# Display cabinet for the dining range

**Who needs it, and why**
- Owners of our dining tables want to show china and glass, and to keep cutlery, linen and serving dishes nearby.
- It is a glazed display cabinet with drawers and closed storage below.
- Visible wood must match our honey-stained cherry tables. The style is classical, and fittings in view must suit it.

**Use**
- At least three display levels for 260 mm plates, standing or lying. Room light must reach the lowest.
- Display shelves carry 15 kg each and sag no more than 1/400 of their span.
- Closed storage takes trays of 800 x 330 mm and carries 15 kg on a shelf.
- Drawers hold 5 kg, open at least 230 mm and need no more than 30 N. A 250 N tug must not bring one out.
- Doors open at least 120°.
- Display and closed storage lock separately. A locked door withstands a 100 N tug.

**Size and handling**
- At most 1,300 mm wide, 520 mm deep and 2,250 mm high, over everything that projects.
- Two people carry it upstairs: no part of it over 1,300 mm high or 50 kg without loose contents.

**Safety and surroundings**
- Empty, it stands with every door at 90° and all drawers out. Stability to EN 14749.
- It can be fixed to a wall above a skirting board up to 25 mm thick.
- Broken glass must not leave long shards.
- Heated rooms, 35 to 65 % relative humidity.

**Business**
- 200 a year, at a works cost of €1,200 or less.
- We are a medium-sized furniture works with machining, turning, bending, veneering, upholstery and spraying. Suppliers offer glass, stone, castings, sheet metal, plastics and cabinet hardware.

## Design

**What the brief fixes**

Trays set the depth of the base, plates the depth of the display, and the staircase the way the cabinet divides. The loads are modest: 150 N on a shelf and 50 N in a drawer. The harder cases are a 250 N tug on a drawer, a 100 N tug on a locked door, and the shift of weight when everything is open.

**Two cases, one shallower**

A single case at the height I want, 2,042 mm, breaks the 1,300 mm carrying limit. I divide it into a base 874 mm high and an upper case of 1,168 mm.

The base body is 415 mm deep. Its shelf, with lipping, is 373 mm deep and takes the 330 mm tray. An upper case of equal depth would look simpler, but plates need only a 298 mm shelf, so 345 mm is enough. Being 70 mm shallower also puts its middle 35 mm further behind the front feet, which helps against tipping.

Both bodies are 1,040 mm wide. The crown projects 55 mm at each side, making 1,150 mm.

**Mouldings that carry the case**

I could run the sides full height and apply mouldings to them. The mouldings would then carry nothing, and the floors would need their own housings. Instead, each case has two sides and two pilasters dowelled between mitred frames of moulding. The lower frames reach 36 mm in from the case's face and have a 12 mm ledge for the floor. One strip makes the outline, supports the floor and takes the dowels.

Frieze and cornice share one section, so one cutter set serves both.

**Wood that moves and wood that doesn't**

From 35 to 65 % humidity, wood moisture changes by about 5 %. At 0.25 % movement for each 1 %, a solid cherry side 415 mm deep would move 415 x 0.0125 = 5 mm. Sides, floors, counter and shelf are therefore 18 mm cherry-veneered plywood. Backs, door panels and drawer bottoms are 6 mm. Solid cherry is kept for narrow visible pieces, such as mouldings, pilasters, door frames and drawer fronts. Hidden rails and runners are beech.

**Glass shelves**

Glass lets light reach the lower levels. The shelf is 998 x 298 mm and spans about 980 mm. At 10 mm thick it sags 5 x 150 x 980³ / (384 x 70,000 x 24,800) = 1.1 mm under load, plus 0.5 mm under its own 73 N. The limit is 2.4 mm. An 8 mm shelf would reach 2.9 mm. Shelves and the 4 mm door panes are tempered, so they break into small pieces.

**Doors without a centre post**

A fixed 18 mm post would leave two 455 mm openings, too narrow for the tray. Each pair of doors therefore closes a clear 928 mm. A strip behind the left door fills the gap and laps 4 mm behind the right one. The left door is bolted at top and bottom. The right door's lock throws its bolt 9 mm, of which 6 mm lies behind the strip.

The doors stand 12 mm proud of the case. Their hinge pins stand 3 mm in front of it, and the doors open to 149°. Upper and lower frames have the same face, with a rebate for glass or a groove for a panel.

**Drawers on wood**

Steel slides would run more easily, but they take some 12 mm at each side and show whenever a drawer is open. I choose waxed beech runners with guides, and kickers above. Slide tape 0.25 mm thick under the drawer sides and kickers leaves 1.5 mm of play above the drawer, whose 109 mm can swell by 1.4 mm. The drawer is 453.5 mm wide in a 455 mm opening.

At 240 mm of travel the drawer's back meets a beech button that hangs behind the frieze. A quarter turn by hand lets the drawer out. Ash sides are dovetailed into front and back, because a tug pulls exactly along those joints.

The middle runner ends on a rear rail that spans the whole case. Screws through the back hold this rail up.

**Joining the cases and the wall**

Two dowels in the counter locate the upper case. Four M6 bolts pass up through the counter into threaded inserts, so a wall fixing at the top also holds the base. Two slotted brackets behind the crown reach back up to 30 mm over a skirting board.

**Making 200 a year**

Boards are cut and bored on a CNC router. Mouldings are run in lengths, mitred and bored, so each keeps one section along its length. Pilasters are planed, then fluted and carved on the router. Drawer parts are grooved and dovetailed lying flat, and the sides' shoulders hide the cutter's round ends.

The cost aim decides the handles. A casting die at, say, €4,000 would add €10 to each of the first year's 400. I buy stock brass handles with M4 screws at 96 mm centres. Locks with keys, hinges, bolts, shelf pins, glass and brackets are bought too.

**Order of assembly**

1. Join the plinth frame, floor, rear plinth rail and feet.
2. Join the sides with the drawer frame and set them on the plinth. Add frieze, buttons and the counter with its taped kickers, slide the shelf in from behind and fit the back.
3. Build the upper case the same way, from waist to crown.
4. Glue up doors and drawers, and spray the wood before glass and fittings go in.
5. In the room, lower the upper case onto its dowels, bolt it through the empty drawer openings and fix the brackets.
6. Fit drawers, glass shelves and doors.

**Check against the brief**

*Size.* Met: 1,150 mm wide, 470 mm deep from rear feet to key bows, and 2,042 mm high. The taller carried part is 1,168 mm. Each case is estimated at 40 kg with its doors; to be weighed.

*Display.* Met: three levels with at least 292 mm clear, on shelves 298 mm deep. Light passes through both shelves. Sag is 1.6 mm against 2.4 mm.

*Closed storage.* Met for size: the shelf is 373 mm deep, and about 870 mm stays clear between the door fittings at 90°. The 15 kg load is to be tested.

*Drawers.* Travel is met at 240 mm. The 30 N limit is met only if friction stays below 0.2, which is to be measured on worn tape. Drawer and contents weigh about 75 N. At 260 mm of travel their weight would act about 76 mm ahead of the rail and the kicker would hold 123 mm behind it, while a pull on the handle, 73 mm up, tips the drawer further. Friction of 0.15, as on fresh wax, would make the contact forces 131 + 56 = 187 N and the pull 28 N, but 0.2 would make them 134 + 59 = 193 N and the pull 39 N, which misses. The buttons therefore stop the drawers 20 mm sooner, and slide tape lies under the drawer sides and kickers. If the tape keeps friction to 0.15, the forces are 112 + 37 = 149 N and the pull 22 N; at 0.2 they are 114 + 39 = 153 N and the pull 31 N, which still just misses. The runners must be kept waxed. If worn tape reaches 0.2, the buttons must stop the drawers closer to the required 230 mm. The 250 N tug and the 5 kg load are to be tested.

*Drawer fit.* Side play is 1.5 mm as drawn, but I estimate a scatter of ±1.2 mm. Some drawers will be loose, and a few may need easing, until the lengths and dowel holes that set this play are held closer. Above a drawer, swelling can leave 1.5 - 1.4 = 0.1 mm, with no scatter counted, so the drawers' height has to be worked out again before release.

*Doors and locks.* Opening is met at 149°, and the compartments lock separately. The 100 N tug is to be tested. A safe end to the doors' swing is missed. Forcing a door past its end works on the hinges at about 455 / 12 = 38 to 1, which could tear out their screws and drop a glazed door on someone. Before release, each door needs a stay that stops it beyond 120° but short of the pilaster; its fixing has to be worked out and tested, and the lower pair must still let the tray through. The model doesn't have these stays yet.

*Stability.* Standing empty with everything open is to be tested, as is EN 14749. I estimate 150 Nm in reserve. The upper key is 1.42 m up, so about 105 N there would tip the cabinet. The wall brackets must be fitted.

*Wall, glass and climate.* The 25 mm skirting is met by the 30 mm reach. Safe breakage is met by tempered glass. Humidity is to be tested.

*Appearance.* With doors and drawers closed, all wood in view is honey-stained cherry, and handles, hinges and keys are brass to suit the classical style. The colour match isn't shown yet: a sprayed sample has to be compared with a table.

*Cost.* Not costed: a works costing against the €1,200 is needed before release. Stock fittings, plywood boards and shared moulding sections serve it.

design.py (build123d, millimetres) builds the pieces and their assembly, and ends with product, the parts list, where each made piece names the folder of its shop programs. Its other words: bodies: what moves as one, the first standing still; joins: how the copies of a body hold; joints: a tree, each at 0 in the pose drawn; stops: copies that meet at the end of a range; followers: pushed along until they touch; order: each copy with the way it comes from, and how far; show: about six seconds of the product at work; carries: the load of its use; yearly: how many are made in a year; spec: the ratings, loads, sizes and flows of such a product; tolerances: datums, sizes and fits that matter, by piece. Part 1 of 2:

FILE: design.py
"""Two-part display cabinet in cherry: a buffet with two drawers and two panel doors, under a glazed hutch.

The back lies at x = 0, the front faces -x and the right side -y. Each case is a pair of sides with their
pilasters, dowelled between two mitred frames of moulding: plinth and frieze, or waist and cornice.
"""
from math import ceil, radians, sqrt, tan

from build123d import *


# Cases
WIDTH, BUFFET_D, HUTCH_D = 1040, 415, 345
FOOT_H, PLINTH_H, BUFFET_H, FRIEZE_H, WAIST_H, HUTCH_H, CROWN_H = 34, 84, 684, 54, 42, 1000, 72
BOARD, PLY, FIT = 18, 6, 0.2  # veneered boards, thin plywood, play in a groove
FRAME, LEDGE = 36, 12  # how far the frames reach in, and their ledge under a floor
SETBACK, BACK_REBATE = 1, 12  # a side behind its pilaster's edge
OVERHANG, CORNER_R = 30, 6  # the counter
EDGING, TONGUE, TONGUE_GROOVE = 24, 8, 8.5  # its solid edging
FOOT_X, FOOT_Y, FOOT_BULGE, FOOT_OUT, FOOT_REAR = 95, 115, 8, 18, 4
FOOT_SINK = 1.5  # keeps the screws' heads off the floor
BRACKET_L, BRACKET_H, BRACKET_W, BRACKET_T, BRACKET_Y = 100, 50, 20, 2, 350  # against tipping
BRACKET_HOLES, BRACKET_REACH, WALL_HOLE = (30, 55), 30, 40  # a bracket slides back so far, over a skirting board
PILASTER_W, PILASTER_T, ARRIS = 56, 24, 1.5
FLUTE_PITCH, FLUTE_R, FLUTE_DEPTH, FLUTE_FOOT, FLUTE_HEAD, FLUTE_RUN = 14.5, 4, 2, 12, 127, 20
FIELD_W, FIELD_H, FIELD_R, FIELD_DEPTH, FIELD_HEAD = 37, 90, 3, 3, 11  # the sunk field round each diamond
DIAMOND_GAP = 2.5  # a cutter passes between the diamond's tips and the rim
HALF, Z_BUFFET = WIDTH / 2, FOOT_H + PLINTH_H
Z_FRIEZE = Z_BUFFET + BUFFET_H
Z_COUNTER = Z_FRIEZE + FRIEZE_H
Z_WAIST = Z_COUNTER + BOARD
Z_HUTCH = Z_WAIST + WAIST_H
Z_CORNICE = Z_HUTCH + HUTCH_H
Z_TOP = Z_CORNICE + FRIEZE_H
INSIDE, OPENING, SPAN = HALF - SETBACK - BOARD, HALF - PILASTER_W, 2 * (HALF - FRAME)
BACK_EDGE = SETBACK + BOARD - BACK_REBATE  # what the rebate leaves of sides and frames

# Shelves: each level is a shelf's underside above the foot of its side
GLASS_LEVELS, GLASS_T, GLASS_D = (341, 643), 10, 298
SHELF_LEVEL, SHELF_D, LIPPING_H, SHELF_REAR, SHELF_PLAY = 270, 355, 30, 8, 2
PIN_D, PIN_DEPTH, PIN_PITCH, PIN_REAR, PIN_FRONT = 5, 10, 32, 45, 60  # standard 5 mm holes at 32 pitch
PIN_OUT, PIN_COLLAR, PIN_SEAT = 12, 0.8, 7  # a square rubber seat round each pin

# Drawers and their web frame
DRAWER_H, DRAWER_PLAY, SIDE_PLAY, RAIL_H, DIVIDER_W = 109, 2, 1.5, 20, 18  # play over a drawer, and at its two sides together
DRAWER_W = OPENING - DIVIDER_W / 2 - SIDE_PLAY
LENGTH_LIMIT, HOLE_ZONE = 0.6, 0.6  # what the saw's stop and the drill jigs hold on the sizes that set the side play
FRONT_T, FRONT_PROUD, BORDER_W, BORDER_T = 18, 2, 27, 10
DRAWER_L, DRAWER_SIDE_T, DRAWER_BACK_T, GROOVE_DEPTH, DRAWER_TRAVEL = 385, 12, 15, 6, 240
TAILS, TAIL_PITCH, TAIL_L, TAIL_T, DOVETAIL_D, DOVETAIL_ANGLE = 4, 25, 10, 6, 14, 82
RELIEF_R, RELIEF_OUT = 2, 1.3  # where the cutter runs into the corners between the tails
RUNNER_W, RUNNER_DOWELS, REAR_RAIL_W, DADO, KICKER_W, RAIL_T, FIXING_RAIL_W = 75, 58, 45, 6, 22, 24, 36
STOP_L, STOP_T, STOP_NOTCH = 400, 8, (410, 9, 4)  # behind the doors' rails and the drawers' fronts
TAPE_L, TAPE_W, TAPE_T = 348, 12, 0.25  # slide tape under drawer sides and kickers, within the play over a drawer
BUTTON_L, BUTTON_W, BUTTON_T, BUTTON_END, BUTTON_Z = 45, 18, 12, 12, 18  # the turn button that stops a drawer
BLOCK_W, BLOCK_Y = 70, 175  # the block that carries it
BLOCK_D = DRAWER_L - DRAWER_BACK_T - FRONT_PROUD - FRAME - BUTTON_T - DRAWER_TRAVEL
RAIL_L = SPAN + 2 * DADO - 1  # of the rails that are housed in the frames' sides
Z_DRAWER = Z_FRIEZE - DRAWER_H - DRAWER_PLAY
Z_WEB = Z_DRAWER - RAIL_H
DRAWER_Y, RUNNER_Y = (DIVIDER_W / 2 + OPENING) / 2, INSIDE + DADO - RUNNER_W / 2
RAIL_DOWEL_Y = OPENING + 3
RUNNER_L = BUFFET_D - PILASTER_T - REAR_RAIL_W - PLY
TAIL_Z = [DRAWER_H / 2 + (k - (TAILS - 1) / 2) * TAIL_PITCH for k in range(TAILS)]

# Doors
DOOR_T, DOOR_PROUD, STILE_W, BAND_T, DOOR_GAP, HINGE_GAP, MEETING_GAP = 24, 12, 55, 21.5, 2, 1.5, 20
REBATE_W, REBATE_DEPTH, PANEL_PLAY = 9, 11, 1
BEAD_T, BEAD_SUNK = 7, 0.6  # a bead lies below the door's back, so that the lock never presses on the glass
STRIP_T, STRIP_LAP, STRIP_SEAT = 4, 4, 16  # the meeting strip behind the right and the left door
PANE_T, BEVEL_W, BEVEL_DEPTH = 4, 28, 1
DOOR_W, DOOR_BACK = OPENING - HINGE_GAP - MEETING_GAP / 2, DOOR_T - DOOR_PROUD
UPPER_H, LOWER_H = HUTCH_H - 2 * DOOR_GAP, Z_WEB - Z_BUFFET - 2 * DOOR_GAP
UPPER_HINGES, LOWER_HINGES, HINGE_L, KNUCKLE_R, HINGE_PROUD, HINGE_OUT = 780, 378, 40, 2.8, 3, 1.3
LEAF_T, HINGE_PIN_D, LEAF_SCREW_PITCH = 1.4, 2.5, 13  # both leaves are let in flush
DOOR_LEAF_W, DOOR_LEAF_SCREWS, CASE_LEAF_W, CASE_LEAF_SCREWS = 14.5, 8.5, 26.5, 15  # from the pin
DOOR_SWING = 149

# Locks and bolts
KEY_IN, KEY_D, BOW_D, BOW_WIRE, BOW_OUT = 32, 6, 25, 3.6, 26
LINER_W, LINER_H, LINER_DROP, LINER_PROUD = 11, 22, 3, 1.5
SLEEVE_W, SLEEVE_H, SLEEVE_L, KEY_PLAY, BIT_R, BIT_T = 9, 20, 21, 0.5, 10, 3
LOCK_W, LOCK_H, LOCK_T, LOCK_WALL, LOCK_BOLT_X, THROW, NOTCH_Z = 50, 50, 13, 1.5, 6.5, 9, 6  # standard backset 25
KEY_TURN, STRIKE_T = 118, 1.5  # the key turns so far either way from the keyhole before its bit meets the bolt
BOLT_D, BOLT_IN, BOLT_AXIS, BOLT_L, BOLT_TRAVEL, SOCKET_D = 5, 32, 4, 90, 12, 7

# Handles
HANDLE_CENTRES, HANDLE_Z, ROSE_D, STEM_D, KNOT_D, KNOT_OUT, TASSEL_OUT = 96, 73, 17, 9, 12, 14, 7
TASSEL = [(0, -3), (2.8, -3), (5.8, -21, -0.5), (3.6, -26, 0.8), (3.6, -30, 1.2), (2, -38, 0.9), (0, -38)]  # radius, height
SWAG_W, SWAG_SAGS, STRAND_D, SWAG_KNOT_D = 74, (25, 29, 33), 5.4, 9
PIVOT_D, PIVOT_PLAY, COLLAR_D, KNOT_W, MOUNT_THREAD = 4.5, 0.5, 6.5, 10, 9
BAIL_SWING = [-20, 181]

# Fastenings: diameter and length
DOWEL, NAIL, WASHER, BRACKET_SCREW, WALL_SCREW, WALL_PLUG = (8, 30), (1.2, 20), (12, 1), (4, 16), (5, 50), (8, 40)
FIXING_BOLT, FIXING_WASHER, FIXING_HOLE, INSERT, INSERT_HOLE = (6, 30), (18, 1.6), 7.5, (10, 18), (8, 20)  # hutch to counter
LOCATOR_Y, LOCATOR_DEPTH, LOCATOR_HOLE, LOCATOR_MOUTH = 440, 12, (8.5, 20), 13  # dry dowels that the hutch drops over
HINGE_SCREW, BACK_SCREW, CASE_SCREW, FOOT_SCREW, HANDLE_SCREW = (2.5, 16), (3, 25), (4, 35), (4, 55), (4, 25)
MITRE_DOWEL = {"Plinth": (20, 45), "Frieze": (20, 36), "Waist": (20, 11), "Cornice": (20, 36), "Crown": (6, 30)}  # in, up
SIDE_DOWEL_REAR, SIDE_DOWEL_FRONT, EDGE_DOWEL_END, POST_DOWEL_IN, DOOR_DOWELS_IN = 40, 80, 60, 40, (24, 38)
FOOT_SCREWS_X, FOOT_SCREWS_Y, BACK_SCREW_PITCH, TOP_SCREWS_X, RAIL_SCREW_Y = -6, 35, 200, (-60, -280), 120
BUFFET_ROWS = (-BOARD / 2, Z_WEB + RAIL_H / 2 - Z_BUFFET, BUFFET_H + FRIEZE_H - BOARD / 2)  # a back's screws: floor, rear rail, top rail
HUTCH_ROWS = (-BOARD / 2, HUTCH_H + FRIEZE_H + BOARD / 2)  # floor and top
FIXING_Y, FIXING_REAR, LOCK_SCREW_Y, LOCK_SCREW_Z, BOLT_SCREW_Y, BOLT_SCREW_END = 350, 70, 10, 20.5, 8, 9

# Mouldings: (in from the face of the case, up), and the rise of the arc that ends there
FASCIA = -1.5
PLINTH = [(-14, 0), (-14, 27), (-11, 31, 0.8), (-11, 33), (-8, 53, 1.5), (-6.5, 54), (-6.5, 57), (-5.5, 59, 0.4),
          (FASCIA, 70, -1.2), (FASCIA, PLINTH_H), (FRAME - LEDGE, PLINTH_H), (FRAME - LEDGE, PLINTH_H - BOARD),
          (FRAME, PLINTH_H - BOARD), (FRAME, 0)]
WAIST = [(-7, 0), (-7, 16), (FASCIA, 21.5, 1.6), (FASCIA, WAIST_H), (FRAME - LEDGE, WAIST_H),
         (FRAME - LEDGE, WAIST_H - BOARD), (FRAME, WAIST_H - BOARD), (FRAME, 0)]
FRIEZE = [(FASCIA, 0), (FASCIA, 20), (-4.5, 23, 0.8), (-4.5, 25), (-8, 30, 1), (-8, FRIEZE_H), (FRAME, FRIEZE_H), (FRAME, 0)]
CROWN = [(-10, 0), (-13, 3, 0.8), (-13, 6), (-16, 9, 0.8), (-37, 40, -4.5), (-41, 41), (-41, 46), (-44, 47), (-55, 67, 2.5),
         (-50, CROWN_H, 1.4), (-25, CROWN_H), (2 * LEDGE, 34), (2 * LEDGE, BOARD), (BACK_EDGE, BOARD), (BACK_EDGE, 0)]
CORE = EDGING - OVERHANG
EDGE = [(2 - OVERHANG, 0), (-OVERHANG, 2, 0.55), (-OVERHANG, BOARD - 6), (6 - OVERHANG, BOARD, 1.7), (CORE, BOARD),
        (CORE, (BOARD + PLY) / 2), (CORE + TONGUE, (BOARD + PLY) / 2), (CORE + TONGUE, (BOARD - PLY) / 2), (CORE, (BOARD - PLY) / 2), (CORE, 0)]

# Door and drawer mouldings: (in from the outer edge, out from the back)
ROOT = STILE_W - REBATE_W
DOOR_FACE = [(0, 0), (0, 17), (4, 22, 1.1), (5, 22), (7, DOOR_T, 0.55), (16, DOOR_T), (19, BAND_T, 0.6), (45, BAND_T),
             (46, 19.5), (STILE_W, 15, 0.8), (STILE_W, REBATE_DEPTH), (ROOT, REBATE_DEPTH)]
GLAZED = DOOR_FACE + [(ROOT, 0)]
GROOVED = DOOR_FACE + [(ROOT, REBATE_DEPTH - PLY - FIT), (STILE_W, REBATE_DEPTH - PLY - FIT), (STILE_W, 0)]
BEAD = [(ROOT, 0), (ROOT, BEAD_T), (STILE_W, BEAD_T), (STILE_W, 1.5), (STILE_W - 1.5, 0, 0.4)]
BORDER = [(0, 0), (0, 3), (4, 8, 1.1), (5, 8), (7, BORDER_T, 0.55), (17, BORDER_T), (18, 8), (BORDER_W, 3, 0.8), (BORDER_W, 0)]

UP, DOWN, FORE, AFT, LEFT, RIGHT = (0, 0, 1), (0, 0, -1), (-1, 0, 0), (1, 0, 0), (0, 1, 0), (0, -1, 0)
BOTH, MIN, MID, MAX = (-1, 1), Align.MIN, Align.CENTER, Align.MAX
FLIP, TURN = Rot(180, 0, 0), Rot(0, 0, 180)


# Places of dowels and screws: z points from the first piece into the second, or from a screw's tip to its head

def facing(way, points):
    return [Location(Plane(point, z_dir=way)) for point in points]


def moved(frame, places):
    return [frame * place for place in places]


def side_dowels(depth, z):
    """From the rear corner of a right side."""
    return [(x, SETBACK + BOARD / 2, z) for x in (-SIDE_DOWEL_REAR, SIDE_DOWEL_FRONT - depth)]


def edge_dowels(height):
    """Heights of the dowels between a side and its pilaster."""
    return (EDGE_DOWEL_END, height / 2, height - EDGE_DOWEL_END)


def post_dowels(z, hands=BOTH):
    """From the middle of a case's front, in the ends of the pilasters."""
    return [(PILASTER_T / 2, hand * (HALF - POST_DOWEL_IN), z) for hand in hands]


def mitre_dowel(moulding, hand):
    """From the middle of a case's front."""
    inward, up = MITRE_DOWEL[moulding]
    return facing((1, hand, 0), [(inward, hand * (HALF - inward), up)])


def corner_dowels(length, end):
    """In the mitre at one end of a door's stile or rail."""
    return facing((0, 1, end), [(-BAND_T / 2, u, end * (length / 2 - u)) for u in DOOR_DOWELS_IN])


def runner_dowels(x, middles):
    return [(x, y + hand * RUNNER_DOWELS / 2, RAIL_H / 2) for y in middles for hand in BOTH]


def row_screws(z):
    """Across a back."""
    return facing(AFT, [(0, k * BACK_SCREW_PITCH, z) for k in range(-2, 3)])


def side_screws(height):
    """Through a back into the sides' rebates."""
    count = ceil(height / BACK_SCREW_PITCH)
    return facing(AFT, [(0, hand * (INSIDE + BACK_REBATE / 2), (k + 0.5) * height / count) for hand in BOTH for k in range(count)])


def back_screws(height, rows):
    return side_screws(height) + [screw for z in rows for screw in row_screws(z)]


def leaf_screws(door):
    """From the middle of a right door's hinge pin."""
    x, y, way = (DOOR_LEAF_SCREWS, HINGE_GAP, RIGHT) if door else (CASE_LEAF_SCREWS, 0, LEFT)
    return facing(way, [(x, HINGE_OUT + y, k * LEAF_SCREW_PITCH) for k in (-1, 0, 1)])


def hinges(pitch):
    """On a hinge stile."""
    return [Pos(-DOOR_BACK - HINGE_PROUD, -HINGE_GAP - HINGE_OUT, end * pitch / 2) for end in BOTH]


def bolts(height):
    """At the bottom and the top of a bolt stile."""
    return [Pos(0, BOLT_IN, -height / 2), Pos(0, BOLT_IN, height / 2) * FLIP]


def bead_nails(length):
    """An even number, so that none lies at the height of the keyhole."""
    count = 4 if length > DOOR_W else 2
    return facing(LEFT, [(-BEAD_T / 2, STILE_W, (k + 0.5 - count / 2) * length / (count + 0.5)) for k in range(count)])


FEET = [Pos(FOOT_X / 2 - FOOT_OUT - BUFFET_D, hand * (HALF + FOOT_OUT - FOOT_Y / 2), 0) for hand in BOTH]
FEET += [Pos(FOOT_REAR - FOOT_X / 2, foot.position.Y, 0) * TURN for foot in FEET]
FOOT_HOLES = facing(DOWN, [(FOOT_SCREWS_X, hand * FOOT_SCREWS_Y, FOOT_SINK) for hand in BOTH])
FOOT_SCREWS = [foot * hole for foot in FEET for hole in FOOT_HOLES]
PLINTH_RAIL_X = FOOT_SCREWS[-1].position.X
HOUSINGS = {"Plinth": (PLINTH_RAIL_X, RAIL_T), "Frieze": (-PLY - RAIL_T / 2, RAIL_T), "Waist": (-FIXING_REAR, FIXING_RAIL_W)}  # middle, width
# from the lower rear edge of the counter or the hutch's top
TOP_SCREWS = facing(UP, [(x, hand * (HALF - 2 * LEDGE), BOARD) for x in TOP_SCREWS_X for hand in BOTH])
RAIL_SCREWS = facing(UP, [(-PLY - RAIL_T / 2, hand * RAIL_SCREW_Y, BOARD) for hand in BOTH])
KICKER_SCREWS = facing(UP, [(x, hand * DRAWER_Y, BOARD) for x in TOP_SCREWS_X for hand in BOTH])
FIXINGS = facing(DOWN, [(x, hand * FIXING_Y, 0) for x in (FRAME / 2 - HUTCH_D, -FIXING_REAR) for hand in BOTH])
LOCATORS = facing(UP, [(FRAME / 2 - HUTCH_D, hand * LOCATOR_Y, BOARD) for hand in BOTH])
BRACKETS = [Pos(FOOT_REAR, hand * BRACKET_Y, BOARD) for hand in BOTH]
BRACKET_SCREWS = facing(UP, [(-x, 0, BRACKET_T) for x in BRACKET_HOLES])
WALL_FIXING = Location(Plane((-BRACKET_T, 0, WALL_HOLE), z_dir=FORE))
# on a button's block, from the middle of its lower rear edge
BUTTON_SCREW = Location(Plane((BUTTON_T, 0, BUTTON_Z), z_dir=AFT))
# on doors and drawers
LOCK_ON_STILE = Pos(0, KEY_IN, 0) * FLIP
LOCK_SCREWS = facing(AFT, [(LOCK_T, LOCK_SCREW_Y, end * LOCK_SCREW_Z) for end in BOTH])
STRIKE_SCREWS = facing(AFT, [(STRIP_T + STRIKE_T, STRIP_SEAT / 2, end * LOCK_SCREW_Z) for end in BOTH])
BOLT_SCREWS = facing(AFT, [(LEAF_T, hand * BOLT_SCREW_Y, z) for z in (BOLT_SCREW_END, BOLT_L - BOLT_SCREW_END) for hand in BOTH])
MOUNTS = [Pos(0, hand * HANDLE_CENTRES / 2, HANDLE_Z) for hand in BOTH]


# Features that many pieces share

def dowel_holes(places):
    with Locations(*places):
        Hole(DOWEL[0] / 2, DOWEL[1] / 2 + 1)


def pilot_holes(places, screw):
    with Locations(*places):
        Hole(round(0.7 * screw[0], 1) / 2, screw[1] + 1)


def screw_holes(places, screw, sunk=0):
    with Locations(*places), Locations((0, 0, sunk)):
        CounterSinkHole(screw[0] / 2 + 0.25, screw[0] + sunk, screw[1], 90)


def insert_holes(places):
    with Locations(*places):
        Hole(INSERT_HOLE[0] / 2, INSERT_HOLE[1])


def hinge_housings(places, door):
    """Across the edge of a stile or a pilaster."""
    with Locations(*places), Locations((0, HINGE_OUT + (HINGE_GAP if door else -LEAF_T), 0)):
        Box(3 * PILASTER_T, LEAF_T, HINGE_L + FIT, align=(MID, MIN, MID), mode=Mode.SUBTRACT)
    pilot_holes([hinge * screw for hinge in places for screw in leaf_screws(door)], HINGE_SCREW)


def sketch_of(points):
    with BuildSketch() as sketch:
        with BuildLine():
            for start, end in zip(points, points[1:] + points[:1]):
                SagittaArc(start[:2], end[:2], end[2]) if len(end) == 3 else Line(start[:2], end)
        make_face()
    return sketch.sketch


def front_length(profile):
    """A moulding across the front, mitred at both ends; the origin is the middle of the case's face."""
    with BuildPart() as length:
        extrude(Plane.XZ * sketch_of(profile), WIDTH, both=True)
        for hand in BOTH:
            split(bisect_by=Plane((0, hand * HALF, 0), z_dir=(-1, -hand, 0)))
    return length.part


def side_length(profile, depth):
    """A moulding along the right side, mitred in front; the origin is the case's rear corner."""
    with BuildPart() as length:
        extrude(Plane.YZ * sketch_of(profile), 2 * depth, dir=FORE)
        split(bisect_by=Plane((-depth, 0, 0), z_dir=(1, -1, 0)))
    return length.part


def member(profile, length):
    """An upright frame member, mitred at both ends; the origin is the middle of the frame's outer rear edge."""
    with BuildPart() as piece:
        extrude(Plane.XY.rotated((0, 0, 90)) * sketch_of(profile), length, both=True)
        for end in BOTH:
            split(bisect_by=Plane((0, 0, end * length / 2), z_dir=(0, -1, -end)))
    return piece.part


def board(depth, width, thickness):
    """The origin is the middle of the lower rear edge."""
    with BuildPart() as piece:
        Box(depth, width, thickness, align=(MAX, MID, MIN))
    return piece.part


def left(piece):
    return mirror(piece, Plane.XZ)


# Frames of moulding

def frame_front(profile, moulding, z):
    """With the dowel holes for the mitres and, at height z, for the pilasters."""
    with BuildPart() as front:
        add(front_length(profile))
        dowel_holes(mitre_dowel(moulding, -1) + mitre_dowel(moulding, 1))
        if z is not None:
            dowel_holes(facing(UP, post_dowels(z)))
    return front.part


def frame_side(profile, moulding, depth, z):
    """With the mitre's dowel hole; under or over a side, also its dowel holes at height z, the back's rebate and a rail's housing."""
    with BuildPart() as side:
        add(side_length(profile, depth))
        dowel_holes(moved(Pos(-depth, HALF, 0), mitre_dowel(moulding, -1)))
        if z is not None:
            dowel_holes(facing(UP, side_dowels(depth, z)))
            with Locations((0, BACK_EDGE, 0)):
                Box(PLY, FRAME, PLINTH_H, align=(MAX, MIN, MIN), mode=Mode.SUBTRACT)
        if moulding in HOUSINGS:
            x, width = HOUSINGS[moulding]
            with Locations((x, FRAME, 0)):
                Box(width + FIT, DADO, PLINTH_H, align=(MID, MAX, MIN), mode=Mode.SUBTRACT)
    return side.part


def bolt_socket(z):
    with Locations((DOOR_BACK + BOLT_AXIS, MEETING_GAP / 2 + BOLT_IN, z)):
        Hole(SOCKET_D / 2, BOLT_TRAVEL)


def frieze_side(moulding, depth):
    with BuildPart() as side:
        add(frame_side(FRIEZE, moulding, depth, 0))
        pilot_holes(moved(Pos(0, HALF, FRIEZE_H), TOP_SCREWS), CASE_SCREW)
    return side.part


def make_foot():
    def bullnose(width):
        flat = width / 2 - FOOT_BULGE
        return sketch_of([(-flat, 0), (-flat, FOOT_H, FOOT_BULGE), (flat, FOOT_H), (flat, 0, FOOT_BULGE)])

    with BuildPart() as foot:
        extrude(Plane.XZ * bullnose(FOOT_X), FOOT_Y, both=True)
        extrude(Plane.YZ * bullnose(FOOT_Y), FOOT_X, both=True, mode=Mode.INTERSECT)
        screw_holes(FOOT_HOLES, FOOT_SCREW, FOOT_SINK)
    return foot.part

def make_plinth_front():
    with BuildPart() as front:
        add(frame_front(PLINTH, "Plinth", PLINTH_H))
        pilot_holes(moved(Pos(BUFFET_D, 0, -FOOT_H), FOOT_SCREWS), FOOT_SCREW)
        bolt_socket(PLINTH_H)
    return front.part


def make_plinth_right():
    with BuildPart() as side:
        add(frame_side(PLINTH, "Plinth", BUFFET_D, PLINTH_H))
        pilot_holes(moved(Pos(0, HALF, -FOOT_H), FOOT_SCREWS), FOOT_SCREW)
    return side.part


def make_plinth_left():
    return left(make_plinth_right())

def make_plinth_rail():
    with BuildPart() as rail:
        Box(RAIL_T, RAIL_L, PLINTH_H - BOARD, align=(MID, MID, MIN))
        pilot_holes(moved(Pos(-PLINTH_RAIL_X, 0, -FOOT_H), FOOT_SCREWS), FOOT_SCREW)
    return rail.part


def make_frieze_front():
    with BuildPart() as front:
        add(frame_front(FRIEZE, "Frieze", 0))
        dowel_holes([Pos(PILASTER_T / 2, 0, 0)])
    return front.part


def make_frieze_right():
    return frieze_side("Frieze", BUFFET_D)


def make_frieze_left():
    return left(make_frieze_right())


def make_top_rail():
    with BuildPart() as rail:
        add(board(RAIL_T, RAIL_L, FRIEZE_H))
        pilot_holes(moved(Pos(PLY, 0, FRIEZE_H), RAIL_SCREWS), CASE_SCREW)
        pilot_holes(moved(Pos(PLY, 0, -BUFFET_H), row_screws(BUFFET_ROWS[-1])), BACK_SCREW)
    return rail.part


def make_waist_front():
    with BuildPart() as front:
        add(frame_front(WAIST, "Waist", WAIST_H))
        insert_holes(moved(Pos(HUTCH_D, 0, 0), FIXINGS))
        with Locations(*moved(Pos(HUTCH_D, 0, -BOARD), LOCATORS)), Locations(FLIP):
            CounterSinkHole(LOCATOR_HOLE[0] / 2, LOCATOR_MOUTH / 2, LOCATOR_HOLE[1], 90)
        bolt_socket(WAIST_H)
    return front.part


def make_waist_right():
    return frame_side(WAIST, "Waist", HUTCH_D, WAIST_H)


def make_waist_left():
    return left(make_waist_right())


def make_fixing_rail():
    with BuildPart() as rail:
        Box(FIXING_RAIL_W, RAIL_L, WAIST_H - BOARD, align=(MID, MID, MIN))
        insert_holes(moved(Pos(FIXING_REAR, 0, 0), FIXINGS))
    return rail.part


def make_cornice_front():
    with BuildPart() as front:
        add(frame_front(FRIEZE, "Cornice", 0))
        bolt_socket(0)
    return front.part


def make_cornice_right():
    return frieze_side("Cornice", HUTCH_D)


def make_cornice_left():
    return left(make_cornice_right())


def make_crown_front():
    return frame_front(CROWN, "Crown", None)


def make_crown_right():
    return frame_side(CROWN, "Crown", HUTCH_D, None)


def make_crown_left():
    return left(make_crown_right())


def edging(length, corner):
    """Trimmed to the counter's rounded corners; corner is the place of the case's front right one."""
    with BuildPart() as piece:
        add(length)
        with BuildSketch(), Locations(corner), Locations((-OVERHANG, -OVERHANG)):
            RectangleRounded(2 * BUFFET_D, WIDTH + 2 * OVERHANG, CORNER_R, align=MIN)
        extrude(amount=BOARD, mode=Mode.INTERSECT)
    return piece.part


def make_edging_front():
    return edging(front_length(EDGE), (0, -HALF))


def make_edging_right():
    return edging(side_length(EDGE, BUFFET_D), (-BUFFET_D, 0))


def make_edging_left():
    return left(make_edging_right())


# Boards of the cases

def pin_places(depth, levels, steps=(0,)):
    """From the rear corner of a right side, on its inner face."""
    return [(x, SETBACK + BOARD, z - PIN_SEAT / 2 + k * PIN_PITCH) for x in (-PIN_REAR, PIN_FRONT - depth) for z in levels for k in steps]


def case_side(depth, height, levels):
    """A right side; the origin is the case's rear corner."""
    with BuildPart() as side:
        with Locations((0, SETBACK, 0)):
            Box(depth - PILASTER_T, BOARD, height, align=(MAX, MIN, MIN))
        with Locations((0, SETBACK + BOARD, 0)):
            Box(PLY, BACK_REBATE, height, align=(MAX, MAX, MIN), mode=Mode.SUBTRACT)
        with Locations(*facing(LEFT, pin_places(depth, levels, (-1, 0, 1)))):
            Hole(PIN_D / 2, PIN_DEPTH)
        dowel_holes(facing(UP, side_dowels(depth, 0) + side_dowels(depth, height)))
        dowel_holes(facing(FORE, [(PILASTER_T - depth, SETBACK + BOARD / 2, z) for z in edge_dowels(height)]))
        pilot_holes(moved(Pos(0, HALF, 0), side_screws(height)), BACK_SCREW)
    return side.part


def make_buffet_side_right():
    with BuildPart() as side:
        add(case_side(BUFFET_D, BUFFET_H, [SHELF_LEVEL]))
        with Locations((0, SETBACK + BOARD, Z_WEB - Z_BUFFET)):
            Box(BUFFET_D, DADO, RAIL_H + FIT, align=(MAX, MAX, MIN), mode=Mode.SUBTRACT)
    return side.part


def make_buffet_side_left():
    return left(make_buffet_side_right())


def make_hutch_side_right():
    return case_side(HUTCH_D, HUTCH_H, GLASS_LEVELS)


def make_hutch_side_left():
    return left(make_hutch_side_right())


def pilaster(height, door_h, hinge_pitch):
    """A right pilaster; the origin is the case's front corner."""
    with BuildPart() as flute:  # a ball cutter's path, which runs out at both ends
        sunk, foot, head = FLUTE_DEPTH - FLUTE_R, FLUTE_FOOT, height - FLUTE_HEAD
        with BuildLine(Plane.XZ) as path:
            Line((sunk, foot + FLUTE_RUN), (sunk, head - FLUTE_RUN))
            TangentArc((sunk, foot + FLUTE_RUN), (-FLUTE_R - 0.2, foot - 1), tangent=(0, -1))
            TangentArc((sunk, head - FLUTE_RUN), (-FLUTE_R - 0.2, head + 1), tangent=(0, 1))
        with BuildSketch(Plane(path.wire() @ 0, x_dir=LEFT, z_dir=path.wire() % 0)):
            Circle(FLUTE_R)
        sweep(path=path.wire())
    with BuildPart() as post:
        with BuildSketch():
            RectangleRounded(PILASTER_T, PILASTER_W, ARRIS, align=MIN)
        extrude(amount=height)
        with Locations(*[(0, PILASTER_W / 2 + k * FLUTE_PITCH, 0) for k in (-1, 0, 1)]):
            add(flute.part, mode=Mode.SUBTRACT)
        with BuildSketch(Plane.YZ), Locations((PILASTER_W / 2, height - FIELD_HEAD - FIELD_H / 2)):
            RectangleRounded(FIELD_W, FIELD_H, FIELD_R)
            across, along = FIELD_W / 2 - DIAMOND_GAP, FIELD_H / 2 - DIAMOND_GAP
            Polygon((across, 0), (0, along), (-across, 0), (0, -along), mode=Mode.SUBTRACT)
        extrude(amount=FIELD_DEPTH, mode=Mode.SUBTRACT)
        dowel_holes(moved(Pos(0, HALF, 0), facing(UP, post_dowels(0, [-1]) + post_dowels(height, [-1]))))
        dowel_holes(facing(AFT, [(PILASTER_T, SETBACK + BOARD / 2, z) for z in edge_dowels(height)]))
        hinge_housings(moved(Pos(DOOR_BACK, PILASTER_W + HINGE_GAP, DOOR_GAP + door_h / 2), hinges(hinge_pitch)), door=False)
    return post.part


def make_buffet_pilaster_right():
    with BuildPart() as post:
        add(pilaster(BUFFET_H, LOWER_H, LOWER_HINGES))
        with Locations((0, HALF, Z_WEB - Z_BUFFET)):
            dowel_holes(facing(LEFT, [(PILASTER_T / 2, -RAIL_DOWEL_Y, RAIL_H / 2)]) + facing(AFT, runner_dowels(PILASTER_T, [-RUNNER_Y])))
    return post.part


def make_buffet_pilaster_left():
    return left(make_buffet_pilaster_right())


def make_hutch_pilaster_right():
    return pilaster(HUTCH_H, UPPER_H, UPPER_HINGES)


def make_hutch_pilaster_left():
    return left(make_hutch_pilaster_right())


def floor(depth):
    with BuildPart() as piece:
        add(board(depth - FRAME + LEDGE - PLY - FIT, SPAN + 2 * (LEDGE - FIT), BOARD))
        pilot_holes(moved(Pos(PLY, 0, 0), row_screws(BOARD / 2)), BACK_SCREW)
    return piece.part


def make_buffet_floor():
    return floor(BUFFET_D)


def make_hutch_floor():
    return floor(HUTCH_D)


def back(height, rows):
    """It lies in the rebates of sides and frames, and covers the floor's edge and the top rail or top."""
    with BuildPart() as piece:
        with Locations((0, 0, (rows[0] + rows[-1]) / 2)):
            Box(PLY, WIDTH - 2 * BACK_EDGE - 1, rows[-1] - rows[0] + BOARD - 2, align=(MAX, MID, MID))
        screw_holes(back_screws(height, rows), BACK_SCREW)
    return piece.part


def make_buffet_back():
    return back(BUFFET_H, BUFFET_ROWS)


def make_hutch_back():
    return back(HUTCH_H, HUTCH_ROWS)


def make_counter():
    with BuildPart() as counter:
        add(board(BUFFET_D - CORE, WIDTH - 2 * CORE, BOARD))
        with BuildSketch(Plane.XY.offset(BOARD / 2)):  # groove for the edging's tongue
            Rectangle(BUFFET_D - CORE, WIDTH - 2 * CORE, align=(MAX, MID))
            Rectangle(BUFFET_D - CORE - TONGUE_GROOVE, WIDTH - 2 * (CORE + TONGUE_GROOVE), align=(MAX, MID), mode=Mode.SUBTRACT)
        extrude(amount=(PLY + FIT) / 2, both=True, mode=Mode.SUBTRACT)
        screw_holes(TOP_SCREWS + RAIL_SCREWS + KICKER_SCREWS, CASE_SCREW)
        with Locations(*FIXINGS):
            Hole(FIXING_HOLE / 2, BOARD)
        with Locations(*LOCATORS):
            Hole(DOWEL[0] / 2, LOCATOR_DEPTH)
    return counter.part


def make_hutch_top():
    with BuildPart() as top:
        add(board(HUTCH_D - PLY - BACK_EDGE - FIT, WIDTH - 2 * (BACK_EDGE + FIT), BOARD))
        screw_holes(moved(Pos(PLY, 0, 0), TOP_SCREWS), CASE_SCREW)
        pilot_holes([Pos(PLY, 0, 0) * bracket * screw for bracket in BRACKETS for screw in BRACKET_SCREWS], BRACKET_SCREW)
        pilot_holes(moved(Pos(PLY, 0, 0), row_screws(BOARD / 2)), BACK_SCREW)
    return top.part


def make_shelf():
    return board(SHELF_D, 2 * (INSIDE - SHELF_PLAY), BOARD)


def make_shelf_lipping():
    return board(BOARD, 2 * (INSIDE - SHELF_PLAY), LIPPING_H)


# Web frame under the drawers

def make_drawer_rail():
    with BuildPart() as rail:
        Box(PILASTER_T, 2 * OPENING, RAIL_H, align=(MIN, MID, MIN))
        dowel_holes(facing(LEFT, [(PILASTER_T / 2, hand * RAIL_DOWEL_Y, RAIL_H / 2) for hand in BOTH]) + [Pos(PILASTER_T / 2, 0, RAIL_H)])
        dowel_holes(facing(AFT, runner_dowels(PILASTER_T, (-RUNNER_Y, 0, RUNNER_Y))))
        bolt_socket(0)
    return rail.part


def make_divider():
    with BuildPart() as divider:
        Box(PILASTER_T, DIVIDER_W, Z_FRIEZE - Z_DRAWER, align=(MIN, MID, MIN))
        dowel_holes([Pos(PILASTER_T / 2, 0, z) for z in (0, Z_FRIEZE - Z_DRAWER)])
    return divider.part


def make_runner():
    with BuildPart() as runner:
        add(board(RUNNER_L, RUNNER_W, RAIL_H))
        dowel_holes(facing(AFT, runner_dowels(0, [0]) + runner_dowels(-RUNNER_L, [0])))
    return runner.part


def make_rear_rail():
    with BuildPart() as rail:
        add(board(REAR_RAIL_W, 2 * (INSIDE + DADO), RAIL_H))
        dowel_holes(facing(AFT, runner_dowels(-REAR_RAIL_W, (-RUNNER_Y, 0, RUNNER_Y))))
        pilot_holes(moved(Pos(PLY, 0, 0), row_screws(RAIL_H / 2)), BACK_SCREW)
    return rail.part


def make_guide():
    return board(RUNNER_L, DIVIDER_W, RAIL_H)


def make_kicker():
    with BuildPart() as kicker:
        add(board(BUFFET_D - FRAME - RAIL_T - PLY - 1, KICKER_W, FRIEZE_H))
        pilot_holes(moved(Pos(PLY + RAIL_T, DRAWER_Y, FRIEZE_H), KICKER_SCREWS), CASE_SCREW)
    return kicker.part


def make_stop():
    with BuildPart() as stop:
        Box(STOP_T, STOP_L, STOP_T, align=(MIN, MID, MIN))
    return stop.part


def make_button_block():
    with BuildPart() as block:
        add(board(BLOCK_D, BLOCK_W, FRIEZE_H))
        pilot_holes([BUTTON_SCREW], CASE_SCREW)
    return block.part


def make_turn_button():
    """It hangs into the drawer and catches its back; a quarter turn by hand frees the drawer. The origin is its block's."""
    with BuildPart() as button:
        with Locations((0, 0, BUTTON_Z + BUTTON_END)):
            Box(BUTTON_T, BUTTON_W, BUTTON_L, align=(MIN, MID, MAX))
        screw_holes([BUTTON_SCREW], CASE_SCREW)
    return button.part


# Drawers

TAPER = TAIL_L / tan(radians(DOVETAIL_ANGLE))
BOTTOM_Z, BOTTOM_IN = TAIL_Z[0] - (PLY + FIT) / 2, DRAWER_SIDE_T - GROOVE_DEPTH


def socket():
    """What a dovetail cutter leaves, from the shoulder at x = 0 and the drawer's outer face at y = 0; the shoulder covers its round end."""
    tip = DOVETAIL_D / 2
    with BuildPart() as cut:
        with BuildSketch(Plane.XY):
            with Locations((0, TAIL_T)):
                Polygon((0, 0), (TAIL_L, 0), (TAIL_L, tip), (0, tip - TAPER), align=None)
        revolve(axis=Axis((0, TAIL_T, 0), AFT), revolution_arc=90)
        mirror(about=Plane.XY)
        with BuildSketch(Plane.XZ):
            Polygon((0, TAPER - tip), (TAIL_L, -tip), (TAIL_L, tip), (0, tip - TAPER), align=None)
        extrude(amount=-TAIL_T)
    return cut.part


def drawer_end(thickness):
    """A front or back, with its outer face at x = 0."""
    with BuildPart() as end:
        Box(thickness, DRAWER_W, DRAWER_H, align=(MIN, MID, MIN))
        with Locations((thickness, 0, BOTTOM_Z)):
            Box(GROOVE_DEPTH, DRAWER_W, PLY + FIT, align=(MAX, MID, MIN), mode=Mode.SUBTRACT)
        with Locations(*[Pos(thickness, hand * DRAWER_W / 2, z) * TURN * Rot(90 - 90 * hand, 0, 0) for hand in BOTH for z in TAIL_Z]):
            add(socket(), mode=Mode.SUBTRACT)
    return end.part


def make_drawer_front():
    with BuildPart() as front:
        add(drawer_end(FRONT_T))
        with Locations(*MOUNTS), Locations(Rot(0, 90, 0)):
            Hole(HANDLE_SCREW[0] / 2 + 0.25, FRONT_T)
    return front.part


def make_drawer_back():
    with BuildPart() as rear:
        add(drawer_end(DRAWER_BACK_T))
        with BuildSketch(Plane.YZ):  # passes over the stop
            RectangleRounded(STOP_NOTCH[0], 2 * STOP_NOTCH[1], STOP_NOTCH[2])
        extrude(amount=DRAWER_BACK_T, mode=Mode.SUBTRACT)
    return rear.part


SIDE_L = DRAWER_L - FRONT_T - DRAWER_BACK_T


def make_drawer_side():
    tip, roots = (DOVETAIL_D - FIT) / 2, [(SIDE_L / 2, z) for z in TAIL_Z]
    with BuildPart() as side:
        Box(SIDE_L / 2, DRAWER_SIDE_T, DRAWER_H, align=MIN)
        with BuildSketch(Plane.XZ), Locations(*roots):
            Polygon((0, TAPER - tip), (TAIL_L, -tip), (TAIL_L, tip), (0, tip - TAPER), align=None)
        extrude(amount=-TAIL_T)
        with BuildSketch(Plane.XZ), Locations(*roots), Locations(*[(RELIEF_OUT, hand * (tip - TAPER + RELIEF_OUT)) for hand in BOTH]):
            Circle(RELIEF_R)
        extrude(amount=-DRAWER_SIDE_T, mode=Mode.SUBTRACT)
        mirror(about=Plane.YZ)
        with Locations((0, BOTTOM_IN, BOTTOM_Z)):
            Box(DRAWER_L, GROOVE_DEPTH, PLY + FIT, align=(MID, MIN, MIN), mode=Mode.SUBTRACT)
    return side.part


def make_drawer_bottom():
    with BuildPart() as bottom:
        Box(SIDE_L + 2 * GROOVE_DEPTH - 1, DRAWER_W - 2 * BOTTOM_IN - 1, PLY, align=(MID, MID, MIN))
    return bottom.part


def make_border_long():
    return member(BORDER, DRAWER_W)


def make_border_short():
    return member(BORDER, DRAWER_H)


# Doors

def door_member(profile, length):
    with BuildPart() as piece:
        add(member(profile, length))
        dowel_holes(corner_dowels(length, -1) + corner_dowels(length, 1))
    return piece.part


def hinge_stile(profile, height, pitch):
    with BuildPart() as stile:
        add(door_member(profile, height))
        hinge_housings(hinges(pitch), door=True)
    return stile.part

def lock_stile(profile, height):
    with BuildPart() as stile:
        add(door_member(profile, height))
        with BuildSketch(Plane.YZ), Locations((KEY_IN, LINER_DROP)):
            SlotOverall(SLEEVE_H, SLEEVE_W, rotation=90)
        extrude(amount=-DOOR_T, mode=Mode.SUBTRACT)
        pilot_holes(moved(LOCK_ON_STILE, LOCK_SCREWS), BACK_SCREW)
    return stile.part


def bolt_stile(profile, height):
    with BuildPart() as stile:
        add(door_member(profile, height))
        pilot_holes([bolt * screw for bolt in bolts(height) for screw in BOLT_SCREWS] + STRIKE_SCREWS, HINGE_SCREW)
    return stile.part

def bolt_rail(profile, end):
    """A left door's rail, which takes two of a bolt's screws at one end."""
    row = [(LEAF_T, BOLT_SCREW_END, end * (DOOR_W / 2 - BOLT_IN) + hand * BOLT_SCREW_Y) for hand in BOTH]
    with BuildPart() as rail:
        add(door_member(profile, DOOR_W))
        pilot_holes(facing(AFT, row), HINGE_SCREW)
    return rail.part


def meeting_strip(height):
    """It fills the gap between the doors and laps behind both; the origin is that of its stile."""
    lap = MEETING_GAP + STRIP_LAP
    with BuildPart() as strip:
        with BuildSketch():
            Polygon((0, 0), (0, STRIP_SEAT), (STRIP_T, STRIP_SEAT), (STRIP_T, -lap), (0, -lap), (0, DOOR_GAP - MEETING_GAP),
                    (-DOOR_BACK, DOOR_GAP - MEETING_GAP), (-DOOR_BACK, 0), align=None)
        extrude(amount=height / 2, both=True)
        screw_holes(STRIKE_SCREWS, HINGE_SCREW)
    return strip.part


def make_upper_hinge_stile():
    return hinge_stile(GLAZED, UPPER_H, UPPER_HINGES)


def make_upper_lock_stile():
    return lock_stile(GLAZED, UPPER_H)


def make_upper_bolt_stile():
    return bolt_stile(GLAZED, UPPER_H)


def make_upper_rail():
    return door_member(GLAZED, DOOR_W)


def make_upper_bottom_bolt_rail():
    return bolt_rail(GLAZED, 1)


def make_upper_top_bolt_rail():
    return bolt_rail(GLAZED, -1)


def make_upper_strip():
    return meeting_strip(UPPER_H)


def make_lower_hinge_stile():
    return hinge_stile(GROOVED, LOWER_H, LOWER_HINGES)


def make_lower_lock_stile():
    return lock_stile(GROOVED, LOWER_H)


def make_lower_bolt_stile():
    return bolt_stile(GROOVED, LOWER_H)


def make_lower_rail():
    return door_member(GROOVED, DOOR_W)


def make_lower_bottom_bolt_rail():
    return bolt_rail(GROOVED, 1)


def make_lower_top_bolt_rail():
    return bolt_rail(GROOVED, -1)


def make_lower_strip():
    return meeting_strip(LOWER_H)


def make_bead_long():
    return member(BEAD, UPPER_H)


def make_bead_short():
    return member(BEAD, DOOR_W)


def make_door_panel():
    with BuildPart() as panel:
        Box(PLY, DOOR_W - 2 * (ROOT + PANEL_PLAY), LOWER_H - 2 * (ROOT + PANEL_PLAY), align=(MIN, MID, MID))
    return panel.part


# Bought parts

def make_mount():
    """Rosette, stem, knot and hanging tail of a handle; the origin is on the drawer's face."""
    with BuildPart() as mount:
        rose = sketch_of([(0, 0), (0, ROSE_D / 2), (-1.5, ROSE_D / 2), (-4.5, STEM_D / 2, 0.6), (-KNOT_OUT, STEM_D / 2), (-KNOT_OUT, 0)])
        revolve(rose, Axis.X)
        revolve(Plane.XZ.shift_origin((-TASSEL_OUT, 0, 0)) * sketch_of(TASSEL), Axis((-TASSEL_OUT, 0, 0), UP))
        with Locations((-KNOT_OUT, 0, 0)):
            Sphere(KNOT_D / 2)
        for hand in BOTH:  # seats for the bail's collars
            with Locations(*facing((0, hand, 0), [(-KNOT_OUT, hand * KNOT_W / 2, 0)])):
                Cylinder(KNOT_D / 3, KNOT_D, align=(MID, MID, MIN), mode=Mode.SUBTRACT)
        with Locations(*facing(LEFT, [(-KNOT_OUT, 0, 0)])):
            Hole((PIVOT_D + PIVOT_PLAY) / 2, KNOT_D)
        with Locations(*facing(AFT, [(0, 0, 0)])):
            Hole(HANDLE_SCREW[0] / 2, MOUNT_THREAD)
    return mount.part


def make_bail():
    """A swag of three folds between two knots; the origin is the middle of its pivots."""
    with BuildPart() as bail:
        for k, sag in enumerate(SWAG_SAGS):
            with BuildLine(Plane.YZ) as fold:
                SagittaArc((-SWAG_W / 2, 0), (SWAG_W / 2, 0), -sag)
            with BuildSketch(Plane(fold.wire() @ 0, x_dir=AFT, z_dir=fold.wire() % 0)):
                Circle(STRAND_D / 2 + 0.3 * (k % 2))
            sweep(path=fold.wire())
        for hand in BOTH:
            with Locations(*facing((0, hand, 0), [(0, hand * SWAG_W / 2, 0)])):
                Sphere(SWAG_KNOT_D / 2)
                Cylinder(COLLAR_D / 2, (HANDLE_CENTRES - KNOT_W - SWAG_W) / 2 - PIVOT_PLAY, align=(MID, MID, MIN))
                Cylinder(PIVOT_D / 2, (HANDLE_CENTRES + KNOT_W - SWAG_W) / 2, align=(MID, MID, MIN))
    return bail.part


def keyhole():
    """On a plane whose y is up, about the key's axis."""
    with BuildSketch() as hole:
        Circle((KEY_D + KEY_PLAY) / 2)
        with Locations((0, -BIT_R / 2)):
            RectangleRounded(BIT_T + KEY_PLAY, BIT_R + 2 * KEY_PLAY, 0.8)
    return hole.sketch


def make_keyhole_liner():
    """Its sleeve guides the key right up to the lock. The origin, as for key and lock, is on the key's axis."""
    with BuildPart() as liner:
        with BuildSketch(Plane.YZ), Locations((0, -LINER_DROP)):
            SlotOverall(LINER_H, LINER_W, rotation=90)
        extrude(amount=-LINER_PROUD)
        fillet(liner.faces().sort_by(Axis.X)[0].edges(), 1)
        with BuildSketch(Plane.YZ), Locations((0, -LINER_DROP)):
            SlotOverall(SLEEVE_H - FIT, SLEEVE_W - FIT, rotation=90)
        extrude(amount=SLEEVE_L)
        extrude(Plane.YZ * keyhole(), SLEEVE_L, both=True, mode=Mode.SUBTRACT)
        chamfer(liner.faces().sort_by(Axis.X)[0].inner_wires()[0].edges(), 0.7)
    return liner.part


def make_key():
    bow, collar, r = -DOOR_T - BOW_OUT, -BAND_T - LINER_PROUD - 2 * KEY_PLAY, KEY_D / 2
    neck = bow + BOW_D / 2 - BOW_WIRE / 2
    with BuildPart() as key:
        shank = [(neck, 0), (neck, 1.2), (neck + 6, r, 1.6), (collar - 2, r), (collar, r + 0.9, 0.5), (collar, r),
                 (LOCK_T, r), (LOCK_T + 2, r - 2), (LOCK_T + 2, 0)]
        revolve(sketch_of(shank), Axis.X)
        with Locations(*facing(LEFT, [(bow, 0, 0)])):
            Torus((BOW_D - BOW_WIRE) / 2, BOW_WIRE / 2)
        with BuildSketch(Plane.YZ.offset(LOCK_WALL + KEY_PLAY)):  # the bit, without its step for the lever
            Circle(BIT_R)
            Rectangle(BIT_T, BIT_R + 1, align=(MID, MAX), mode=Mode.INTERSECT)
        extrude(amount=LOCK_T - 2 * (LOCK_WALL + KEY_PLAY))
    return key.part


REACH = sqrt(BIT_R**2 - NOTCH_Z**2)  # where the key's bit enters and leaves the bolt's notch


def lock_bolt_outline(travel):
    with BuildSketch() as outline:
        with Locations((LOCK_W / 2, NOTCH_Z)):
            Rectangle(LOCK_W - 4, 10, align=(MAX, MIN))
        with Locations((4 - LOCK_W / 2, NOTCH_Z)):  # the lug that ends its travel
            Rectangle(4 + travel, 13, align=MIN)
    return outline.sketch


def make_lock_case():
    with BuildPart() as case:
        Box(LOCK_T, LOCK_W, LOCK_H, align=(MIN, MID, MID))
        with BuildSketch(Plane.YZ.offset(LOCK_WALL)):
            Circle(BIT_R + 1)
        extrude(amount=LOCK_T - 2 * LOCK_WALL, mode=Mode.SUBTRACT)
        extrude(Plane.YZ.offset(LOCK_BOLT_X - 0.1) * offset(lock_bolt_outline(THROW), 0.1, kind=Kind.INTERSECTION), 4.2, mode=Mode.SUBTRACT)
        extrude(Plane.YZ * keyhole(), LOCK_WALL, mode=Mode.SUBTRACT)
        with Locations(Rot(0, 90, 0)):
            Hole((KEY_D + KEY_PLAY) / 2, LOCK_T)
        screw_holes(LOCK_SCREWS, BACK_SCREW)
    return case.part


def make_lock_bolt():
    with BuildPart() as bolt:
        with BuildSketch(Plane.YZ.offset(LOCK_BOLT_X)):
            add(lock_bolt_outline(0))
            with Locations((-REACH - 0.05, 0)):
                Rectangle(2 * REACH - THROW + 0.1, BIT_R + 0.5, align=MIN, mode=Mode.SUBTRACT)
        extrude(amount=4)
    return bolt.part


def make_strike():
    """It covers the back of the meeting strip where the lock's bolt bears; the origin is the strip's."""
    with BuildPart() as strike:
        with Locations((STRIP_T, STRIP_SEAT, 0)):
            Box(STRIKE_T, STRIP_SEAT + MEETING_GAP + STRIP_LAP, LOCK_H, align=(MIN, MAX, MID))
        screw_holes(STRIKE_SCREWS, HINGE_SCREW)
    return strike.part


def make_bolt_case():
    """The origin is on the rear edge of the door's bottom or top."""
    with BuildPart() as case:
        Box(LEAF_T, 24, BOLT_L, align=(MIN, MID, MIN))
        Box(2 * BOLT_AXIS, 2 * BOLT_AXIS, BOLT_L - 15, align=(MIN, MID, MIN))
        with Locations((BOLT_AXIS, 0, 0)):
            Hole(BOLT_D / 2 + 0.1, BOLT_L - 16)
        with Locations((BOLT_AXIS, 0, BOLT_L / 2 - BOLT_TRAVEL / 2)):
            Box(BOLT_AXIS, 3.2, BOLT_TRAVEL + 3, align=(MIN, MID, MID), mode=Mode.SUBTRACT)
        screw_holes(BOLT_SCREWS, HINGE_SCREW)
    return case.part


def make_bolt_slide():
    with BuildPart() as slide:
        with Locations((BOLT_AXIS, 0, 0)):
            Cylinder(BOLT_D / 2, BOLT_L - 20, align=(MID, MID, MIN))
        with Locations(*facing(AFT, [(BOLT_AXIS, 0, BOLT_L / 2)])):
            Cylinder(1.5, 10, align=(MID, MID, MIN))
            with Locations((0, 0, 10)):
                Sphere(4)
    return slide.part


def hinge_leaf(door):
    """Five knuckles: the second and fourth are the door's."""
    knuckle, width = HINGE_L / 5, DOOR_LEAF_W if door else CASE_LEAF_W
    y = HINGE_OUT + (HINGE_GAP if door else -LEAF_T)
    with BuildPart() as leaf:
        with Locations((KNUCKLE_R + 0.4, y, 0)):
            Box(width - KNUCKLE_R - 0.4, LEAF_T, HINGE_L, align=(MIN, MIN, MID))
        with Locations(*[(0, 0, k * knuckle) for k in ((-1, 1) if door else (-2, 0, 2))]):
            Cylinder(KNUCKLE_R, knuckle - 0.1)
            Box(KNUCKLE_R - 0.2, y + LEAF_T, knuckle - 0.1, align=(MIN, MIN, MID))
            with Locations((0, y, 0)):
                Box(width, LEAF_T, knuckle - 0.1, align=(MIN, MIN, MID))
        Hole(HINGE_PIN_D / 2 + 0.04, HINGE_L)
        screw_holes(leaf_screws(door), HINGE_SCREW)
    return leaf.part


def make_case_leaf():
    return hinge_leaf(door=False)


def make_door_leaf():
    return hinge_leaf(door=True)


def make_hinge_pin():
    with BuildPart() as pin:
        Cylinder(HINGE_PIN_D / 2, HINGE_L - 0.1)
        with Locations((0, 0, HINGE_L / 2 - 0.05)):
            Cylinder(KNUCKLE_R - 0.3, 1, align=(MID, MID, MIN))
    return pin.part


def make_pane():
    width, height = DOOR_W - 2 * (ROOT + PANEL_PLAY), UPPER_H - 2 * (ROOT + PANEL_PLAY)
    with BuildPart() as pane:
        with BuildSketch(Plane.YZ.offset(BEVEL_DEPTH - PANE_T)):
            Rectangle(width, height)
        with BuildSketch(Plane.YZ.offset(-PANE_T)):
            Rectangle(width - 2 * BEVEL_W, height - 2 * BEVEL_W)
        loft(ruled=True)
        Box(PANE_T - BEVEL_DEPTH, width, height, align=(MAX, MID, MID))
    return pane.part


def make_glass_shelf():
    with BuildPart() as shelf:
        add(board(GLASS_D, 2 * (INSIDE - SHELF_PLAY), GLASS_T))
        chamfer(shelf.edges(), 0.8)
    return shelf.part


def make_shelf_pin():
    """A slip fit in its hole: the shelf's weight cocks it, and the shelf's end traps its collar."""
    with BuildPart() as pin:
        with Locations((0, 0, PIN_OUT)):
            Cylinder(PIN_D / 2, PIN_OUT + PIN_DEPTH - 0.5, align=(MID, MID, MAX))
        Cylinder(PIN_D, PIN_COLLAR, align=(MID, MID, MIN))
    return pin.part


def make_pin_seat():
    with BuildPart() as seat:
        with BuildSketch(Plane.XY.offset(PIN_COLLAR)):
            RectangleRounded(PIN_SEAT, PIN_SEAT, 1)
            Circle(PIN_D / 2, mode=Mode.SUBTRACT)
        extrude(amount=PIN_OUT - PIN_COLLAR)
    return seat.part


def make_slide_tape():
    return board(TAPE_L, TAPE_W, TAPE_T)


def make_wall_bracket():
    first, last = BRACKET_HOLES[0], BRACKET_HOLES[1] + BRACKET_REACH
    with BuildPart() as bracket:
        with BuildSketch():
            Rectangle(BRACKET_L, BRACKET_W, align=(MAX, MID))
            with Locations((-(first + last) / 2, 0)):
                SlotCenterToCenter(last - first, BRACKET_SCREW[0] + 0.5, mode=Mode.SUBTRACT)
        extrude(amount=BRACKET_T)
        Box(BRACKET_T, BRACKET_W, BRACKET_H, align=(MAX, MID, MIN))
        with Locations(WALL_FIXING):
            Hole(WALL_SCREW[0] / 2 + 0.25, 2 * BRACKET_T)
    return bracket.part


def ring(d, length, bore):
    with BuildPart() as piece:
        Cylinder(d / 2, length, align=(MID, MID, MAX))
        Hole(bore / 2, length)
    return piece.part


def make_washer():
    return ring(*WASHER, HANDLE_SCREW[0] + 0.3)


def make_fixing_washer():
    return ring(*FIXING_WASHER, FIXING_BOLT[0] + 0.4)


def make_insert():
    return ring(*INSERT, FIXING_BOLT[0])


def make_wall_plug():
    return ring(*WALL_PLUG, 0.75 * WALL_SCREW[0])


def make_fixing_bolt():
    d, length = FIXING_BOLT
    with BuildPart() as bolt:
        Cylinder(d / 2, length, align=(MID, MID, MAX))
        Cylinder(d / 2 + 2, d, align=(MID, MID, MIN))
        with BuildSketch(Plane.XY.offset(d)):
            RegularPolygon(2.5, 6, major_radius=False)
        extrude(amount=-3.3, mode=Mode.SUBTRACT)
    return bolt.part
